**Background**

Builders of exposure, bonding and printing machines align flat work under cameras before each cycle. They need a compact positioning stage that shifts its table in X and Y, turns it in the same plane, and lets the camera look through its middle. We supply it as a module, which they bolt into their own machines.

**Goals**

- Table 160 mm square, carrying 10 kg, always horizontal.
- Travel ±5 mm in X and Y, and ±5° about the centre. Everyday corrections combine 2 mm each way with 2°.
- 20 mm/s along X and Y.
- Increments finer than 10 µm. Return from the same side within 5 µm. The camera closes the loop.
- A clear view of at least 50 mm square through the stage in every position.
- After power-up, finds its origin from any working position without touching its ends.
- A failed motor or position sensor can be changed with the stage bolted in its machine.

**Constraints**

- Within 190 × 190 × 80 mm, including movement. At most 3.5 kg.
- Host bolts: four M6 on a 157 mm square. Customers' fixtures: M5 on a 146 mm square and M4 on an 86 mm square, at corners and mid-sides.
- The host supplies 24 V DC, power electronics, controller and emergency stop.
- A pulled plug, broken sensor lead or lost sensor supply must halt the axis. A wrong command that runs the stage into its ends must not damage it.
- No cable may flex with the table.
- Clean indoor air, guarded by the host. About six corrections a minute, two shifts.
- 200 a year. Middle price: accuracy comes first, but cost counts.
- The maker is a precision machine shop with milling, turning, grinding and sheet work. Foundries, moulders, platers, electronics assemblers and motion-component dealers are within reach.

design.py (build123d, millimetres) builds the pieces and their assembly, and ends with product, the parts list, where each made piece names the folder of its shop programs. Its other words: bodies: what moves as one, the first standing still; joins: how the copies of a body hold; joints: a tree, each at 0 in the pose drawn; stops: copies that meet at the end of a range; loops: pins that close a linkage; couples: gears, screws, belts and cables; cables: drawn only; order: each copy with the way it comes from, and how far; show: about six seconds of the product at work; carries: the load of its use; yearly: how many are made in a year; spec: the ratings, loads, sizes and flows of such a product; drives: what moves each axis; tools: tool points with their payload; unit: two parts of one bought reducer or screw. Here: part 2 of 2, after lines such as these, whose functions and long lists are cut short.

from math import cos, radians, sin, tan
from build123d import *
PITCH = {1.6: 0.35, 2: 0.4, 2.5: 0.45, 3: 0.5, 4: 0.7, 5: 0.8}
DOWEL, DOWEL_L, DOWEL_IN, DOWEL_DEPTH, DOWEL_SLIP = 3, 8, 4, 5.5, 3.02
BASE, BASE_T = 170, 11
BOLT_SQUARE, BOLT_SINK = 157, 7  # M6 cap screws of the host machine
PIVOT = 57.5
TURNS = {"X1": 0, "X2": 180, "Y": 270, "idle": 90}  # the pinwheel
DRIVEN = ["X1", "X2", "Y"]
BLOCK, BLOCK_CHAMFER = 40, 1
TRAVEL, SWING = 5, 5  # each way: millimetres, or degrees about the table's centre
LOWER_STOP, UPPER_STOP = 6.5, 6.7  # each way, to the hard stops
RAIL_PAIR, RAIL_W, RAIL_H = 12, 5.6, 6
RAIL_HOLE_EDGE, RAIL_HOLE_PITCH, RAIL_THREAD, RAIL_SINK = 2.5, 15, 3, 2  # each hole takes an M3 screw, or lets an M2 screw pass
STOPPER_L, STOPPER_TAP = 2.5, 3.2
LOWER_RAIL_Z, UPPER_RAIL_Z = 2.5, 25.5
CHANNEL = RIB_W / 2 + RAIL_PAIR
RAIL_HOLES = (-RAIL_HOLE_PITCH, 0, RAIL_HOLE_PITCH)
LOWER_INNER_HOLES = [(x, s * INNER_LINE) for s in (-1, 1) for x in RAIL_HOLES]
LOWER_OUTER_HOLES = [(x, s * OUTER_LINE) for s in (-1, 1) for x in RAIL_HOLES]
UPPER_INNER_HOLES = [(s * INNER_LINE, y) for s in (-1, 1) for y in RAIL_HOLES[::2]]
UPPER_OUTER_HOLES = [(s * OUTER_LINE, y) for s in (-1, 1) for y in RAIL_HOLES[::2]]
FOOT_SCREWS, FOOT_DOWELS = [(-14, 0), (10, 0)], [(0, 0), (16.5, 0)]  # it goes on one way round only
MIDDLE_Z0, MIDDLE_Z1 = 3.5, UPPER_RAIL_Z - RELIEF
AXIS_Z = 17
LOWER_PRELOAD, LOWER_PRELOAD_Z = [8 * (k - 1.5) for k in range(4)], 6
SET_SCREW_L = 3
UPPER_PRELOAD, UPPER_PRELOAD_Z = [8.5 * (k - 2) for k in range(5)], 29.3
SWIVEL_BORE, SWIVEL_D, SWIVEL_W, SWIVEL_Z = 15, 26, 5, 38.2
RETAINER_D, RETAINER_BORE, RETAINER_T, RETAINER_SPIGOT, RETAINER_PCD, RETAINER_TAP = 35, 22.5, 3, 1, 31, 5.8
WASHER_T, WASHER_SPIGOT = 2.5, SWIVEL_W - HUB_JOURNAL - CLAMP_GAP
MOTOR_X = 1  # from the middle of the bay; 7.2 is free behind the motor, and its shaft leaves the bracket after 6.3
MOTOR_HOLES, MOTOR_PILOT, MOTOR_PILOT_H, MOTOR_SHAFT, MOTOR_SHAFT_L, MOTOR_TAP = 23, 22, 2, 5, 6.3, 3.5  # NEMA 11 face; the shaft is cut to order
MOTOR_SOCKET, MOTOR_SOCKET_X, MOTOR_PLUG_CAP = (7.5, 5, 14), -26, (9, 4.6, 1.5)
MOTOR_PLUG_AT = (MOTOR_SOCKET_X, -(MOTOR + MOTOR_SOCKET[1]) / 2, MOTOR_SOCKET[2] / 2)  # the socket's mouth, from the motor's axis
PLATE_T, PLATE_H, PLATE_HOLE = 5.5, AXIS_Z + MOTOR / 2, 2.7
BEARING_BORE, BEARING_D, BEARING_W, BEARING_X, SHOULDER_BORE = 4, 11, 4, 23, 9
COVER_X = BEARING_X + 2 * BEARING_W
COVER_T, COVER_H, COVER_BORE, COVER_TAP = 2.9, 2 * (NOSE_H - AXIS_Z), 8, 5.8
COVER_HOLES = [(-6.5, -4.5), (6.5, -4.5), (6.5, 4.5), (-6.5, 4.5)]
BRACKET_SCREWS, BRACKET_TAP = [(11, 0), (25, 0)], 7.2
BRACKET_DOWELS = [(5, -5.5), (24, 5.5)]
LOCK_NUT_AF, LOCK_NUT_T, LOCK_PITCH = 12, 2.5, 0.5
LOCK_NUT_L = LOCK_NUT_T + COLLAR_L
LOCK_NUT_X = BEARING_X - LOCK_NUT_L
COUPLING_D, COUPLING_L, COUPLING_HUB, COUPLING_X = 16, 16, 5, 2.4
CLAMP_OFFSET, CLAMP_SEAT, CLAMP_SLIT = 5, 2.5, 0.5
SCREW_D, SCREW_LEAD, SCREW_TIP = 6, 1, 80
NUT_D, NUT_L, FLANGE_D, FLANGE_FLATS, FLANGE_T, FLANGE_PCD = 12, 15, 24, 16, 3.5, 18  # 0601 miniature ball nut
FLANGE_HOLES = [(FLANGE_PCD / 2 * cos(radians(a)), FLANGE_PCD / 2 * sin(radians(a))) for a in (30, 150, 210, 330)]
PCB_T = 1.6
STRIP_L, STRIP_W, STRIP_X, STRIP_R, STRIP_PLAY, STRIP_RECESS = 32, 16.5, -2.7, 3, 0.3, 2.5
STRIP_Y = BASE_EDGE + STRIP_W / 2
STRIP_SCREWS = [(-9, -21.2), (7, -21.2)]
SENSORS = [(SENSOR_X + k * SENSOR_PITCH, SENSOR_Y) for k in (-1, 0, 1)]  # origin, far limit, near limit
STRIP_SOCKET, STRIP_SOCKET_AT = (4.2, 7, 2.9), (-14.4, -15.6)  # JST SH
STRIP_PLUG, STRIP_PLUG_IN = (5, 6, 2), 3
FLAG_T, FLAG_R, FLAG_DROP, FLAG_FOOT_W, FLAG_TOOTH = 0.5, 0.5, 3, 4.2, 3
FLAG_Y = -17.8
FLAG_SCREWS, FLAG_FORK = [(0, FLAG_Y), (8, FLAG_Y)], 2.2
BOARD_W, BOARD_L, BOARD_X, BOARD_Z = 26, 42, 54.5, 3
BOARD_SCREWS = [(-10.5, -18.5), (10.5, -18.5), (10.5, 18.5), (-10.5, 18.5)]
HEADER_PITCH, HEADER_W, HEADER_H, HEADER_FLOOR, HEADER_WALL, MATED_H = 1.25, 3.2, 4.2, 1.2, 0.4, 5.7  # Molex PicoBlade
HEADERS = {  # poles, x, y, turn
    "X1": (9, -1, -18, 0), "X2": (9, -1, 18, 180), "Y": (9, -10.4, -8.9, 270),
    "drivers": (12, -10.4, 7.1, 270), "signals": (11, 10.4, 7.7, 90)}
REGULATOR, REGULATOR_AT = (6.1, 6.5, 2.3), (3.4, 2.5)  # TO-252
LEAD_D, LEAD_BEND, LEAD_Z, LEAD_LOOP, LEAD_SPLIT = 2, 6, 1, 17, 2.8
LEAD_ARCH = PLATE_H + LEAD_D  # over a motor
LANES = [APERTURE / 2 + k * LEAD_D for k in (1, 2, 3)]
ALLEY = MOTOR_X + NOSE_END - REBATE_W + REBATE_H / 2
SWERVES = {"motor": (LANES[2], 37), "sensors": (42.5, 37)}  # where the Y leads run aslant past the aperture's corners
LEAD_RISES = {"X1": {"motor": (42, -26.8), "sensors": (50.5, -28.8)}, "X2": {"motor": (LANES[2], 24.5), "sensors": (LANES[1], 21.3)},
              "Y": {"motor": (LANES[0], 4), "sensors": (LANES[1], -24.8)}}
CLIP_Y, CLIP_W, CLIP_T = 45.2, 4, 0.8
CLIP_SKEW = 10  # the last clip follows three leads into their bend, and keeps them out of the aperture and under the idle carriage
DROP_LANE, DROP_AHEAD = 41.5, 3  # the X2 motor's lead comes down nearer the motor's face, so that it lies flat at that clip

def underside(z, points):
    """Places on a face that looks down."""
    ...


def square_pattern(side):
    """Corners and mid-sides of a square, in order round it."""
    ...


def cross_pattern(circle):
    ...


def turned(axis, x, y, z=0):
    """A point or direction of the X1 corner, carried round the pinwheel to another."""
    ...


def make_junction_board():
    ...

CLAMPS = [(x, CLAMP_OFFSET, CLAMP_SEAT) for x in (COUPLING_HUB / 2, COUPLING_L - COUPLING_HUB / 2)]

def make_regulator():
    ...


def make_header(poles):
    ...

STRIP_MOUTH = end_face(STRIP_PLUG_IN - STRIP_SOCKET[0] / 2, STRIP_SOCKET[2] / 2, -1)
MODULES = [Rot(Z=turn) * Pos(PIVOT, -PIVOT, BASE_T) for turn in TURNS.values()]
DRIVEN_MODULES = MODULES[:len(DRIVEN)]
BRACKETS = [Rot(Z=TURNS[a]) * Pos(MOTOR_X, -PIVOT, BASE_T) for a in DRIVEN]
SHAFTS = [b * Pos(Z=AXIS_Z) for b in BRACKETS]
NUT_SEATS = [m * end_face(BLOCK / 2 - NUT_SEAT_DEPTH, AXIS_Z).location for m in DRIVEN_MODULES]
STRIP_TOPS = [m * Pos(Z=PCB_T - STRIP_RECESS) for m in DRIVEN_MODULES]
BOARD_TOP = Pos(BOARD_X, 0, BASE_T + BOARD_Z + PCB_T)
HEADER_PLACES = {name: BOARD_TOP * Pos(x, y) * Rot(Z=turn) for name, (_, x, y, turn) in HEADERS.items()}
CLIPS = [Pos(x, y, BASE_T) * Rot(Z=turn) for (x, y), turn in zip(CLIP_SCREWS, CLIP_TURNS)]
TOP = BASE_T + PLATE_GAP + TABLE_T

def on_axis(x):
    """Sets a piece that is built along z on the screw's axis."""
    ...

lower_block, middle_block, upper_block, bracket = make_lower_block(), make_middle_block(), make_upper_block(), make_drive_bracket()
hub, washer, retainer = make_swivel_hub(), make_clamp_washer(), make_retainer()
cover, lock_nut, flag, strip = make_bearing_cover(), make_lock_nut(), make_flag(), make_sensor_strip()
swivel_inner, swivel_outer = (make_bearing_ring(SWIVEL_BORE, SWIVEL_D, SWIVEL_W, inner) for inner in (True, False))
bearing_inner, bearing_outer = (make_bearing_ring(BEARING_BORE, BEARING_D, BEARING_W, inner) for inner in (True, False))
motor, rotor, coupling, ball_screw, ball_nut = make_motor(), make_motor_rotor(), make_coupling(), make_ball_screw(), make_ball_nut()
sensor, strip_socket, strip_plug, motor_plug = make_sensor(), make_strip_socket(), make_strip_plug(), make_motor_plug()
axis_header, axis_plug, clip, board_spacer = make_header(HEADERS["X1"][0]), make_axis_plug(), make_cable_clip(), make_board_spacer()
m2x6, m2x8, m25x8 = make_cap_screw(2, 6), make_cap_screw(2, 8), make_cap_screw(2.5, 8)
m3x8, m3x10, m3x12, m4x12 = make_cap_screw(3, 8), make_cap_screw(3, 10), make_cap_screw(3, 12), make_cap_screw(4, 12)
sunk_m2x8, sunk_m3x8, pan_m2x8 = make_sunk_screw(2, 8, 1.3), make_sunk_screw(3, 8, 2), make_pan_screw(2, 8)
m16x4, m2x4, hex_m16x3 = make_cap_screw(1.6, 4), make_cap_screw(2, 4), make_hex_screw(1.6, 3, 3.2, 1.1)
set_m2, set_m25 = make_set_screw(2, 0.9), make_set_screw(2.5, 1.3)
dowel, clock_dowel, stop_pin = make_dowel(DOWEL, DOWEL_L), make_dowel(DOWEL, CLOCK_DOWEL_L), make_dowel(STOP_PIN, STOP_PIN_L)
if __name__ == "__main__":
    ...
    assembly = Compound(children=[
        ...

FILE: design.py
        *[m * Pos(x, -CHANNEL - SET_SCREW_L, LOWER_PRELOAD_Z) * Rot(X=90) * set_m2 for m in MODULES for x in LOWER_PRELOAD],  # Lower preload screw
        *[m * Pos(CHANNEL + SET_SCREW_L, y, UPPER_PRELOAD_Z) * Rot(Y=90) * set_m25 for m in MODULES for y in UPPER_PRELOAD],  # Upper preload screw
        *[m * Pos(Z=SWIVEL_Z) * swivel_inner for m in MODULES],  # Swivel inner ring
        *[m * Pos(Z=SWIVEL_Z) * swivel_outer for m in MODULES],  # Swivel outer ring
        *[m * Pos(Z=SWIVEL_Z + SWIVEL_W) * hub for m in MODULES],  # Swivel hub
        *[m * Pos(Z=SWIVEL_Z) * washer for m in MODULES],  # Clamp washer
        *[m * Pos(Z=SWIVEL_Z - WASHER_T) * Rot(X=180) * sunk_m3x8 for m in MODULES],  # Hub screw
        *[m * Pos(Z=SWIVEL_Z + SWIVEL_W) * retainer for m in MODULES],  # Retainer
        *[m * Pos(x, y, SWIVEL_Z + SWIVEL_W + RETAINER_SPIGOT + RETAINER_T) * m2x8 for m in MODULES for x, y in cross_pattern(RETAINER_PCD)],  # Retainer screw
        *[b * bracket for b in BRACKETS],  # Drive bracket
        *[b * Pos(x, y, -DOWEL_IN) * dowel for b in BRACKETS for x, y in BRACKET_DOWELS],  # Bracket dowel
        *[s * on_axis(BEARING_X + k * BEARING_W) * bearing_inner for s in SHAFTS for k in (0, 1)],  # Bearing inner ring
        *[s * on_axis(BEARING_X + k * BEARING_W) * bearing_outer for s in SHAFTS for k in (0, 1)],  # Bearing outer ring
        *[s * on_axis(COVER_X) * cover for s in SHAFTS],  # Bearing cover
        *[s * on_axis(COVER_X + COVER_T) * Pos(x, y) * sunk_m2x8 for s in SHAFTS for x, y in COVER_HOLES],  # Cover screw
        *[s * ball_screw for s in SHAFTS],  # Ball screw
        *[s * on_axis(LOCK_NUT_X) * Rot(Z=30) * lock_nut for s in SHAFTS],  # Lock nut
        *[s * Pos(X=COUPLING_X) * coupling for s in SHAFTS],  # Coupling
        *[s * Pos(X=COUPLING_X) * Pos(at) * m2x6 for s in SHAFTS for at in CLAMPS],  # Coupling screw
        *[s * motor for s in SHAFTS],  # Motor
        *[s * rotor for s in SHAFTS],  # Motor rotor
        *[s * on_axis(PLATE_T) * Pos(x, y) * m25x8 for s in SHAFTS for x, y in square_pattern(MOTOR_HOLES)[::2]],  # Motor screw
        *[n * ball_nut for n in NUT_SEATS],  # Ball nut
        *[n * Pos(x, y, FLANGE_T) * m3x10 for n in NUT_SEATS for x, y in FLANGE_HOLES],  # Flange screw
        *[m * Pos(0, FLAG_Y, MIDDLE_Z0) * flag for m in DRIVEN_MODULES],  # Flag
        *[m * p * hex_m16x3 for m in DRIVEN_MODULES for p in underside(MIDDLE_Z0 - FLAG_T, FLAG_SCREWS)],  # Flag screw
        *[t * Pos(STRIP_X, STRIP_Y, -PCB_T) * strip for t in STRIP_TOPS],  # Sensor strip
        *[t * Pos(x, y) * sensor for t in STRIP_TOPS for x, y in SENSORS],  # Sensor
        *[t * Pos(*STRIP_SOCKET_AT) * strip_socket for t in STRIP_TOPS],  # Strip socket
        *[t * Pos(*STRIP_SOCKET_AT) * strip_plug for t in STRIP_TOPS],  # Strip plug
        *[t * Pos(x, y) * m16x4 for t in STRIP_TOPS for x, y in STRIP_SCREWS],  # Strip screw
        *[s * Pos(MOTOR_PLUG_AT) * motor_plug for s in SHAFTS],  # Motor plug
        BOARD_TOP * Pos(Z=-PCB_T) * make_junction_board(),  # Junction board-1
        *[Pos(BOARD_X + x, y, BASE_T) * board_spacer for x, y in BOARD_SCREWS],  # Board spacer
        *[BOARD_TOP * Pos(x, y) * pan_m2x8 for x, y in BOARD_SCREWS],  # Board screw
        BOARD_TOP * Pos(*REGULATOR_AT) * make_regulator(),  # Regulator-1
        HEADER_PLACES["drivers"] * make_header(HEADERS["drivers"][0]),  # Driver header-1
        HEADER_PLACES["signals"] * make_header(HEADERS["signals"][0]),  # Signal header-1
        *[HEADER_PLACES[a] * axis_header for a in DRIVEN],  # Axis header
        *[HEADER_PLACES[a] * axis_plug for a in DRIVEN],  # Axis plug
        *[c * clip for c in CLIPS],  # Cable clip
        *[c * Pos(Z=CLIP_T) * m2x4 for c in CLIPS],  # Clip screw
    ])


# ---------------------------------------------------------------- the product
UP, DOWN = (0, 0, 1), (0, 0, -1)
OUTBOARD, INBOARD, OUTSIDE = (1, 0, 0), (-1, 0, 0), (0, -1, 0)
EACH = {"Inner rail": 4, "Outer rail": 4, "Roller cage": 4, "Inner rail stopper": 8, "Outer rail stopper": 8,
        "Lower inner screw": len(LOWER_INNER_HOLES), "Lower outer screw": len(LOWER_OUTER_HOLES),
        "Upper inner screw": len(UPPER_INNER_HOLES), "Upper outer screw": len(UPPER_OUTER_HOLES),
        "Lower preload screw": len(LOWER_PRELOAD), "Upper preload screw": len(UPPER_PRELOAD),
        "Retainer screw": 4, "Table screw": 4, "Base screw": 2, "Block dowel": 2, "Bracket dowel": 2,
        "Bearing inner ring": 2, "Bearing outer ring": 2, "Cover screw": 4,
        "Coupling screw": 2, "Motor screw": 4, "Flange screw": 4, "Flag screw": 2, "Sensor": 3, "Strip screw": 2}


def of(axis, *names):
    """The copies of these pieces at one corner."""
    corner = list(TURNS).index(axis)
    return ["Idle block-1" if name == "Middle block" and axis not in DRIVEN else f"{name}-{corner * EACH.get(name, 1) + k + 1}"
            for name in names for k in range(EACH.get(name, 1))]


def tier(axis, upper, *names):
    """The guide parts of a corner's lower slide, or of its cross slide."""
    return [copy for name in names for copy in of(axis, name)[upper * EACH[name] // 2:][:EACH[name] // 2]]


def put(copies, way=UP, travel=30, axis="X1"):
    return {"put": copies, "from": turned(axis, *way), "travel": travel}


def steer(copies, axis, *moves):
    """A step with several straight moves, from the place outward."""
    return {"put": copies, "path": [turned(axis, *move) for move in moves]}


def close_guide(a, upper):
    """All four rails are fast to their blocks. The cages are pushed in from the end and shut in, and the set screws preload
    the last rail, whose screws were only snug until now."""
    along, side = ((0, 1, 0), OUTBOARD) if upper else (OUTBOARD, OUTSIDE)
    stoppers = tier(a, upper, "Inner rail stopper", "Outer rail stopper")
    return [put(tier(a, upper, "Roller cage"), along, BLOCK, a),
            put(stoppers[0::4] + stoppers[3::4], along, 10, a), put(stoppers[1::4] + stoppers[2::4], [-c for c in along], 10, a),
            put(of(a, "Upper preload screw" if upper else "Lower preload screw"), side, 10, a)]


def module_steps(a):
    """Each block takes its own rails first. Without their cages the rails pass each other as the blocks are stacked."""
    return [
        {"group": f"{a} module", "steps": [
            {"put": of(a, "Lower block")}, put(of(a, "Lower stop pin")), put(tier(a, False, "Inner rail")), put(of(a, "Lower inner screw")),
            {"group": f"{a} middle", "steps": [
                {"put": of(a, "Middle block")}, put(of(a, "Upper stop pin")), put(tier(a, True, "Inner rail")), put(of(a, "Upper inner screw")),
                put(tier(a, False, "Outer rail"), DOWN), put(of(a, "Lower outer screw"), DOWN),
                *[put(of(a, name), DOWN) for name in ("Flag", "Flag screw") if a in DRIVEN]]},
            put([f"@{a} middle"]), *close_guide(a, False),
            {"group": f"{a} upper", "steps": [
                {"put": of(a, "Upper block")}, put(tier(a, True, "Outer rail"), DOWN), put(of(a, "Upper outer screw"))]},
            put([f"@{a} upper"]), *close_guide(a, True),
            {"group": f"{a} swivel", "steps": [
                {"put": of(a, "Swivel hub")}, put(of(a, "Swivel inner ring", "Swivel outer ring"), DOWN),
                put(of(a, "Clamp washer"), DOWN), put(of(a, "Hub screw"), DOWN)]},
            put([f"@{a} swivel"]), put(of(a, "Retainer")), put(of(a, "Retainer screw"))]},
        put([f"@{a} module"], UP, 70), put(of(a, "Base screw"), DOWN)]


def drive_steps(a):
    """Module and bracket are both fast to the base when the ball screw, with its nut on it, is fed through them from outboard.
    The flange screws come last, and are tightened with the carriage run up to the bearings."""
    first = len(TURNS) * len(FOOT_SCREWS) + DRIVEN.index(a) * len(BRACKET_SCREWS)
    return [
        {"group": f"{a} bracket", "steps": [
            {"put": of(a, "Drive bracket")},
            *[put(list(rings), OUTBOARD, 20, a) for rings in zip(of(a, "Bearing inner ring"), of(a, "Bearing outer ring"))],
            put(of(a, "Bearing cover"), OUTBOARD, 20, a), put(of(a, "Cover screw"), OUTBOARD, 20, a)]},
        put([f"@{a} bracket"], UP, 70), put([f"Base screw-{first + k + 1}" for k in range(len(BRACKET_SCREWS))], DOWN),
        put(of(a, "Ball screw", "Ball nut"), OUTBOARD, 80, a), put(of(a, "Lock nut"), INBOARD, 30, a),
        {"group": f"{a} coupling", "steps": [{"put": of(a, "Coupling")}, put(of(a, "Coupling screw"))]},
        put([f"@{a} coupling"], INBOARD, 30, a), put(of(a, "Flange screw"), OUTBOARD, 20, a)]


def motor_steps(a):
    """The motor goes in from the side, as it is changed in service. A ball-ended driver reaches its screws past the module,
    20 degrees off their axes."""
    screws = of(a, "Motor screw")
    return [steer(of(a, "Motor", "Motor rotor"), a, (-MOTOR_SHAFT_L - 0.4, 0, 0), (0, -50, 0)),
            steer(screws[0::3], a, (10, 0, 0), (0, -30, 0)), steer(screws[1:3], a, (10, 0, 0), (0, 20, 0), (0, 0, 60)),
            put(of(a, "Motor plug"))]


def lead(corners):
    """A lead that is fast to the base, through corners (heights over its top) rounded to LEAD_BEND."""
    points = [Vector(x, y, BASE_T + z) for x, y, z in corners]
    ways = [(b - a).normalized() for a, b in zip(points, points[1:])]
    through = [(points[0], ways[0])]
    for corner, before, after in zip(points[1:], ways, ways[1:]):
        half = radians(before.get_angle(after)) / 2
        crown = corner + (after - before).normalized() * LEAD_BEND * (1 / cos(half) - 1)
        through += [(corner - before * LEAD_BEND * tan(half), before), (crown, (before + after).normalized()), (corner + after * LEAD_BEND * tan(half), after)]
    through.append((points[-1], ways[-1]))
    return {"d": LEAD_D, "finish": "black rubber", "through": [["base", [round(c, 2) for c in at], [round(c, 3) for c in way]] for at, way in through]}


def from_motor(a, lane, ahead=0):
    """Up from the motor's plug, over the motor, and down to a lane."""
    x, y, z = Vector(MOTOR_X, -PIVOT, AXIS_Z + MOTOR_PLUG_CAP[2]) + MOTOR_PLUG_AT
    return [turned(a, x, y, z), turned(a, x, y, LEAD_ARCH), turned(a, x + ahead, -lane, LEAD_ARCH), turned(a, x + ahead, -lane, LEAD_Z)]


def from_strip(a, lane):
    """Out of the strip's plug, and through the bracket's rebate to a lane."""
    x, y = PIVOT + STRIP_SOCKET_AT[0] + STRIP_MOUTH.origin.X - STRIP_PLUG[0], STRIP_SOCKET_AT[1] - PIVOT
    return [turned(a, x, y, LEAD_Z), turned(a, ALLEY, y, LEAD_Z), turned(a, ALLEY, -lane, LEAD_Z)]


def to_header(a, kind, lane):
    """Along a lane, up beside the board, and over into its half of the axis plug."""
    x, y, z = (HEADER_PLACES[a] * Pos(-LEAD_SPLIT if kind == "motor" else LEAD_SPLIT, 0, MATED_H)).position
    rise = LEAD_RISES[a][kind]
    return [(rise[0], lane, LEAD_Z), (*rise, LEAD_Z), (*rise, LEAD_LOOP), (x, y, LEAD_LOOP), (x, y, z - BASE_T)]


def past_idle(a, kind, lane):
    """Aslant under the clip beside the idle carriage, round the aperture's corner, and on to the board."""
    x, y, _ = (CLIPS[-1] * Pos(CLIP_W / 2, CLIP_Y - lane)).position
    return [(x, y, LEAD_Z)] + to_header(a, kind, y - (LEAD_RISES[a][kind][0] - x) * tan(radians(CLIP_SKEW)))


def thread(male, d, start, end, pitch=None):
    return {"male": male, "d": d, "pitch": pitch or PITCH[d], "from": start, "to": end}


def rail_threads(side):
    y, line = side * (RAIL_PAIR - RAIL_W) / 2, side * (RAIL_PAIR / 2 - RAIL_HOLE_EDGE)
    ends = [thread(False, 2.5, [way * BLOCK / 2, y, 0], [way * (BLOCK / 2 - STOPPER_TAP), y, 0]) for way in (-1, 1)]
    return ends + [thread(False, RAIL_THREAD, [x, line, side * RAIL_H / 2], [x, line, side * (RAIL_SINK - RAIL_H / 2)]) for x in RAIL_HOLES]


def table_pose(x, y, turn):
    """What the three drives travel for a shift of the table and a turn about its centre."""
    s, c = sin(radians(turn)), cos(radians(turn)) - 1
    return {"X1": round(x + PIVOT * (c + s), 2), "X2": round(x - PIVOT * (c + s), 2), "Y": round(y - PIVOT * (s + c), 2)}


def slide_axis(a, way):
    return [abs(c) for c in turned(a, *way)]


def made(folder, material="aluminium 6061-T6", finish="#353538 anodised"):
    return {"folder": folder, "material": material, "finish": finish}


def screw(name, finish="blackened steel"):
    return {"bought": name, "finish": finish}


def steel(name, grams, **more):
    return {"bought": name, "material": "bearing steel 100Cr6", "finish": "chrome", "grams": grams, **more}


def plastic(name, grams, finish="#3a3a32 plastic"):
    return {"bought": name, "material": "PA6", "finish": finish, "grams": grams}


GUIDE = "crossed roller guide VR2, 12 x 6, shortened to 40, 2 mm rollers, M3 holes at 15 pitch"
STOPPER = steel(GUIDE, 0.3, threads=[thread(True, 2.5, [0, 0, 0], [0, 0, -STOPPER_L])])
SWIVEL_BEARING = "slim crossed roller bearing 15 x 26 x 5"
SCREW_BEARING = "angular contact ball bearing 4 x 11 x 4, P5, of a matched back-to-back pair (DB) with 30 N preload"
BALL_SCREW = "ground ball screw 0601, 6 x 1, with preloaded flanged nut, ends machined to order"
STEPPER = "stepper motor NEMA 11, 28HB30, 28 x 30, shaft 5 x 6.3, two-phase 1.8 deg, 24 V drive, 0.67 A, 0.06 N m"
IN_BASE = [c for a in TURNS for c in of(a, "Block dowel")] + [c for a in DRIVEN for c in of(a, "Bracket dowel")]
IN_TABLE = [c for a in TURNS for c in of(a, "Table dowel")]
ON_BOARD = ["Regulator-1", "Driver header-1", "Signal header-1", *[f"Axis header-{k}" for k in (1, 2, 3)]]
THREADLOCKED = [("Lower preload screw", "Middle block", TURNS), ("Upper preload screw", "Upper block", TURNS),
                ("Hub screw", "Swivel hub", TURNS), ("Retainer screw", "Upper block", TURNS),
                ("Lock nut", "Ball screw", DRIVEN), ("Cover screw", "Drive bracket", DRIVEN)]

product = {
    "name": "XXY alignment stage",
    "yearly": 200,
    "pieces": {
        "Base": made("base", finish="#2b2b2d anodised"),
        "Table": made("table", finish="#50525a anodised"),
        "Lower block": made("lower_block"),
        "Middle block": made("middle_block"),
        "Idle block": made("idle_block", "aluminium 7075-T6"),
        "Upper block": made("upper_block", "aluminium 7075-T6"),
        "Drive bracket": made("drive_bracket", finish="#56565a anodised"),
        "Swivel hub": made("swivel_hub", "stainless steel 303", "stainless steel"),
        "Clamp washer": made("clamp_washer", "stainless steel 303", "stainless steel"),
        "Retainer": made("retainer", "stainless steel 303", "stainless steel"),
        "Lock nut": {**made("lock_nut", "stainless steel 303", "stainless steel"), "threads": [thread(False, 4, [0, 0, 0], [0, 0, LOCK_NUT_L], LOCK_PITCH)]},
        "Bearing cover": made("bearing_cover", "steel C45", "blackened steel"),
        "Flag": made("flag", "steel DC01", "blackened steel"),
        "Sensor strip": made("sensor_strip", "FR4", "#33342c plastic"),
        "Junction board": made("junction_board", "FR4", "#33342c plastic"),
        "Inner rail": steel(GUIDE, 8.8, threads=rail_threads(-1)),
        "Outer rail": steel(GUIDE, 8.8, threads=rail_threads(1)),
        "Roller cage": steel(GUIDE, 0.7),
        "Inner rail stopper": STOPPER,
        "Outer rail stopper": STOPPER,
        "Swivel inner ring": steel(SWIVEL_BEARING, 6),
        "Swivel outer ring": steel(SWIVEL_BEARING, 6),
        "Bearing inner ring": steel(SCREW_BEARING, 0.8),
        "Bearing outer ring": steel(SCREW_BEARING, 1),
        "Ball screw": steel(BALL_SCREW, 12, threads=[thread(True, 4, [COUPLING_X + COUPLING_L, 0, 0], [BEARING_X + LOCK_PITCH, 0, 0], LOCK_PITCH)]),
        "Ball nut": steel(BALL_SCREW, 15),
        "Motor": {"bought": STEPPER, "material": "steel", "finish": "#1b1b18 paint", "grams": 85,
                  "threads": [thread(False, 2.5, [0, y, z], [-MOTOR_TAP, y, z]) for y, z in square_pattern(MOTOR_HOLES)[::2]]},
        "Motor rotor": {"bought": STEPPER, "material": "steel", "finish": "stainless steel", "grams": 25},
        "Coupling": {"bought": "clamping double disc coupling 16 x 16, bores 5 and 3", "material": "aluminium 7075-T6", "finish": "aluminium", "grams": 7,
                     "threads": [thread(False, 2, [x, y, -CLAMP_SLIT / 2], [x, y, -5]) for x, y, _ in CLAMPS]},
        "Sensor": plastic("slotted photo-interrupter, surface mount, 1.4 mm slot, 5 V 10 mA", 0.1),
        "Regulator": plastic("voltage regulator 78M05, TO-252, 5 V 0.5 A", 0.3, "black plastic"),
        "Strip socket": plastic("connector JST SH SM05B-SRSS-TB, 5 poles, 1 A", 0.1),
        "Strip plug": plastic("plug JST SH SHR-05V-S, 5 poles, 1 A", 0.1),
        "Motor plug": plastic("plug 1.25 mm, 4 poles, 1 A", 0.1),
        "Axis header": plastic("connector Molex PicoBlade 53047-0910, 9 poles, 1 A", 0.2),
        "Driver header": plastic("connector Molex PicoBlade 53047-1210, 12 poles, 1 A", 0.3),
        "Signal header": plastic("connector Molex PicoBlade 53047-1110, 11 poles, 1 A", 0.3),
        "Axis plug": plastic("plug Molex PicoBlade 51021-0900, 9 poles, 1 A", 0.2),
        "Cable clip": plastic("nylon flat cable clamp 6 x 2, screw mount", 0.1, "black plastic"),
        "Board spacer": {"bought": "round spacer 4 x 2.2 x 3, nickel-plated", "material": "brass C360", "finish": "nickel", "grams": 0.2},
        "Table screw": screw("ISO4762 M3x8"),
        "Flange screw": screw("ISO4762 M3x10"),
        "Base screw": screw("ISO4762 M4x12"),
        "Lower inner screw": screw("ISO4762 M2x8"),
        "Upper inner screw": screw("ISO4762 M2x8"),
        "Lower outer screw": screw("ISO4762 M2x8"),
        "Upper outer screw": screw("ISO4762 M3x12"),
        "Lower preload screw": screw("ISO4026 M2x3"),
        "Upper preload screw": screw("ISO4026 M2.5x3"),
        "Retainer screw": screw("ISO4762 M2x8"),
        "Hub screw": screw("ISO10642 M3x8"),
        "Cover screw": screw("ISO10642 M2x8"),
        "Coupling screw": screw("ISO4762 M2x6"),
        "Motor screw": screw("ISO4762 M2.5x8"),
        "Flag screw": screw("ISO4017 M1.6x3"),
        "Clip screw": screw("ISO4762 M2x4"),
        "Strip screw": screw("ISO4762 M1.6x4", "stainless steel"),
        "Board screw": screw("ISO7045 M2x8", "stainless steel"),
        "Block dowel": {"bought": "ISO2338 3x8"},
        "Bracket dowel": {"bought": "ISO2338 3x8"},
        "Table dowel": {"bought": "ISO2338 3x6"},
        "Upper stop pin": steel("hardened dowel pin ISO 8734 4 x 12", 1.2),
        "Lower stop pin": steel("hardened dowel pin ISO 8734 4 x 12", 1.2),
    },
    "bodies": {
        "base": ["Base-1"],
        **{f"{a} carriage": of(a, "Middle block", "Lower outer screw", "Lower preload screw", "Upper inner screw", "Upper stop pin")
            + tier(a, False, "Outer rail", "Outer rail stopper") + tier(a, True, "Inner rail", "Roller cage", "Inner rail stopper")
            + (of(a, "Ball nut", "Flange screw", "Flag", "Flag screw") if a in DRIVEN else []) for a in TURNS},
        **{f"{a} saddle": of(a, "Upper block", "Upper outer screw", "Upper preload screw", "Swivel outer ring", "Retainer", "Retainer screw")
            + tier(a, True, "Outer rail", "Outer rail stopper") for a in TURNS},
        **{f"{a} spindle": of(a, "Ball screw", "Bearing inner ring", "Lock nut", "Coupling", "Coupling screw", "Motor rotor") for a in DRIVEN},
        "table": ["Table-1", *[c for a in TURNS for c in of(a, "Swivel hub", "Swivel inner ring", "Clamp washer", "Hub screw", "Table screw", "Table dowel")]],
    },
    "joins": [
        *[[*of(a, pin, block), "press"] for a in TURNS for pin, block in (("Lower stop pin", "Lower block"), ("Upper stop pin", "Middle block"))],
        *[[pin, "Base-1", "press"] for pin in IN_BASE],
        *[[pin, "Table-1", "press"] for pin in IN_TABLE],
        *[[*of(a, "Coupling", shaft), "clamp"] for a in DRIVEN for shaft in ("Motor rotor", "Ball screw")],
        *[[part, *of(a, "Sensor strip"), "solder"] for a in DRIVEN for part in of(a, "Sensor", "Strip socket")],
        *[[part, "Junction board-1", "solder"] for part in ON_BOARD],
        # The glue is low-strength threadlocker, which the key or spanner undoes
        *[[copy, *of(a, mate), "glue"] for name, mate, corners in THREADLOCKED for a in corners for copy in of(a, name)],
        # The plugs hold by their friction locks and pull out by hand
        *[[*of(a, plug, socket), "press"] for a in DRIVEN
          for plug, socket in (("Motor plug", "Motor"), ("Strip plug", "Strip socket"), ("Axis plug", "Axis header"))],
    ],
    # The idle slide and the X1 cross slide travel Y + X1 - X2, and have no sensors. To home, all three drives start together
    # toward their origins, Y at twice the others' speed, and each halts on its own: from any working pose this keeps every
    # free slide within LIMIT. From then on the controller keeps them so when it mixes shift and turn.
    "joints": [
        *[{"name": a, "type": "slide", "on": "base", "moves": f"{a} carriage", "at": turned(a, PIVOT, -PIVOT, BASE_T + LOWER_RAIL_Z + RAIL_H / 2),
           "axis": slide_axis(a, (1, 0, 0)), "range": [-LOWER_STOP, LOWER_STOP]} for a in TURNS],
        *[{"name": f"{a} cross", "type": "slide", "on": f"{a} carriage", "moves": f"{a} saddle", "at": turned(a, PIVOT, -PIVOT, BASE_T + UPPER_RAIL_Z + RAIL_H / 2),
           "axis": slide_axis(a, (0, 1, 0)), "range": [-UPPER_STOP, UPPER_STOP]} for a in TURNS],
        {"name": "theta", "type": "hinge", "on": "X1 saddle", "moves": "table", "at": [PIVOT, -PIVOT, BASE_T + SWIVEL_Z + SWIVEL_W / 2], "axis": UP, "range": [-SWING, SWING]},
        *[{"name": f"{a} screw", "type": "hinge", "on": "base", "moves": f"{a} spindle", "at": turned(a, MOTOR_X + BEARING_X + BEARING_W, -PIVOT, BASE_T + AXIS_Z),
           "axis": slide_axis(a, (1, 0, 0))} for a in DRIVEN],
    ],
    "loops": [{"between": [f"{a} saddle", "table"], "at": turned(a, PIVOT, -PIVOT, BASE_T + SWIVEL_Z + SWIVEL_W / 2), "axis": UP} for a in ("X2", "Y", "idle")],
    "stops": [
        *[{"joint": a, "at": way * LOWER_STOP, "between": of(a, "Middle block", "Lower stop pin")} for a in TURNS for way in (-1, 1)],
        *[{"joint": f"{a} cross", "at": way * UPPER_STOP, "between": of(a, "Upper block", "Upper stop pin")} for a in TURNS for way in (-1, 1)],
    ],
    "couples": [{"follows": f"{a} screw", "drive": a, "ratio": -360 / SCREW_LEAD, "between": of(a, "Ball screw", "Ball nut"), "unit": True} for a in DRIVEN],
    # 0.06 N m holding torque through a 1 mm lead at 90 % gives 339 N, about half of it running; 20 mm/s is 1200 rpm, a full step 0.005 mm.
    "drives": [{"joint": a, "by": of(a, "Motor", "Motor rotor"), "rated": 160, "peak": 335, "speed": 20, "brake": False} for a in DRIVEN],
    "tools": [{"on": "Table-1", "at": [0, 0, TOP], "payload_kg": 10}],
    "carries": [{"on": ["Table-1"], "newtons": 100}],
    # Motor rail: 24 V from the host's three chopper drivers, 0.67 A a phase, in at the 12-pole driver header (1 A a pole).
    #   The host's stop button cuts the drivers' supply. There are no brakes, encoders or fans.
    # Sensor rail: 24 V, 40 mA from the host, in at poles 1 and 2 of the 11-pole signal header, then through a 0.1 A resettable
    #   fuse and a diode; the regulator makes 5 V, 35 mA of it.
    # Motors X1, X2, Y: driver header 9-12, 1-4, 5-8 -> axis header 1-4 -> four-core lead (AWG 28) -> motor plug.
    # Sensors, two limits and an origin an axis: open collectors -> strip plug -> five-core lead with 5 V and 0 V -> axis header 5-9
    #   -> signal header 3-11 -> the host's inputs. Each conducts while its beam is clear, so the limits are normally closed:
    #   a pulled plug, a lost supply or a break in any core but the origin's opens them, and the host halts the axis.
    #   A break in the origin sensor's core alone doesn't halt it: the monitoring for that is still to be designed.
    "cables": [
        lead(from_motor("X1", LANES[1]) + to_header("X1", "motor", -LANES[1])),
        lead(from_strip("X1", LANES[2]) + to_header("X1", "sensors", -LANES[2])),
        lead(from_motor("X2", DROP_LANE, DROP_AHEAD) + past_idle("X2", "motor", LANES[2])),
        lead(from_strip("X2", LANES[1]) + past_idle("X2", "sensors", LANES[1])),
        lead(from_motor("Y", SWERVES["motor"][0]) + [(-SWERVES["motor"][1], LANES[0], LEAD_Z)] + past_idle("Y", "motor", LANES[0])),
        lead(from_strip("Y", SWERVES["sensors"][0]) + [(-SWERVES["sensors"][1], -LANES[0], LEAD_Z)] + to_header("Y", "sensors", -LANES[0])),
    ],

    "order": [
        {"put": ["Base-1"]}, put(IN_BASE),
        *[step for a in DRIVEN for step in (
            {"group": f"{a} strip", "steps": [{"put": of(a, "Sensor strip")}, put(of(a, "Sensor", "Strip socket")), put(of(a, "Strip plug"), INBOARD, 10, a)]},
            put([f"@{a} strip"]), put(of(a, "Strip screw")))],
        {"group": "junction", "steps": [{"put": ["Junction board-1"]}, put(ON_BOARD)]},
        put([f"Board spacer-{k + 1}" for k in range(len(BOARD_SCREWS))]), put(["@junction"]), put([f"Board screw-{k + 1}" for k in range(len(BOARD_SCREWS))]),
        # Round the pinwheel, so that the corner behind each lock nut is still empty; then the motors the other way round.
        *[step for a in ("X1", "Y", "X2") for step in module_steps(a) + drive_steps(a)], *module_steps("idle"),
        *[step for a in ("X2", "Y", "X1") for step in motor_steps(a)],
        put([c for a in DRIVEN for c in of(a, "Axis plug")], UP, 60),
        *[put([f"{name}-{k + 1}" for k in range(len(CLIPS))], UP, 60) for name in ("Cable clip", "Clip screw")],
        # Slides and hubs are set to their middles, where their preload holds them; the registers, then the dowels, draw them in.
        {"group": "table", "steps": [{"put": ["Table-1"]}, put(IN_TABLE, DOWN)]},
        put(["@table"]), put([c for a in TURNS for c in of(a, "Table screw")]),
    ],
    "show": [{"move": table_pose(*pose), "seconds": seconds} for pose, seconds in (
        ((TRAVEL, 0, 0), 0.5), ((-TRAVEL, 0, 0), 0.9), ((0, TRAVEL, 0), 0.6), ((0, -TRAVEL, 0), 0.9),
        ((0, 0, SWING), 0.8), ((0, 0, -SWING), 1.1), ((2, -1.5, 2), 0.8), ((0, 0, 0), 0.6))],
    # The host machine bolts the stage down and guards its open sides.
    "spec": {"size": [BASE, BASE, TOP], "grams": 3000, "volts": 24,
             "mates": [["Table-1", "M5"], ["Table-1", "M4"], ["Base-1", f"holes {BOLT_SQUARE}"]]},
}
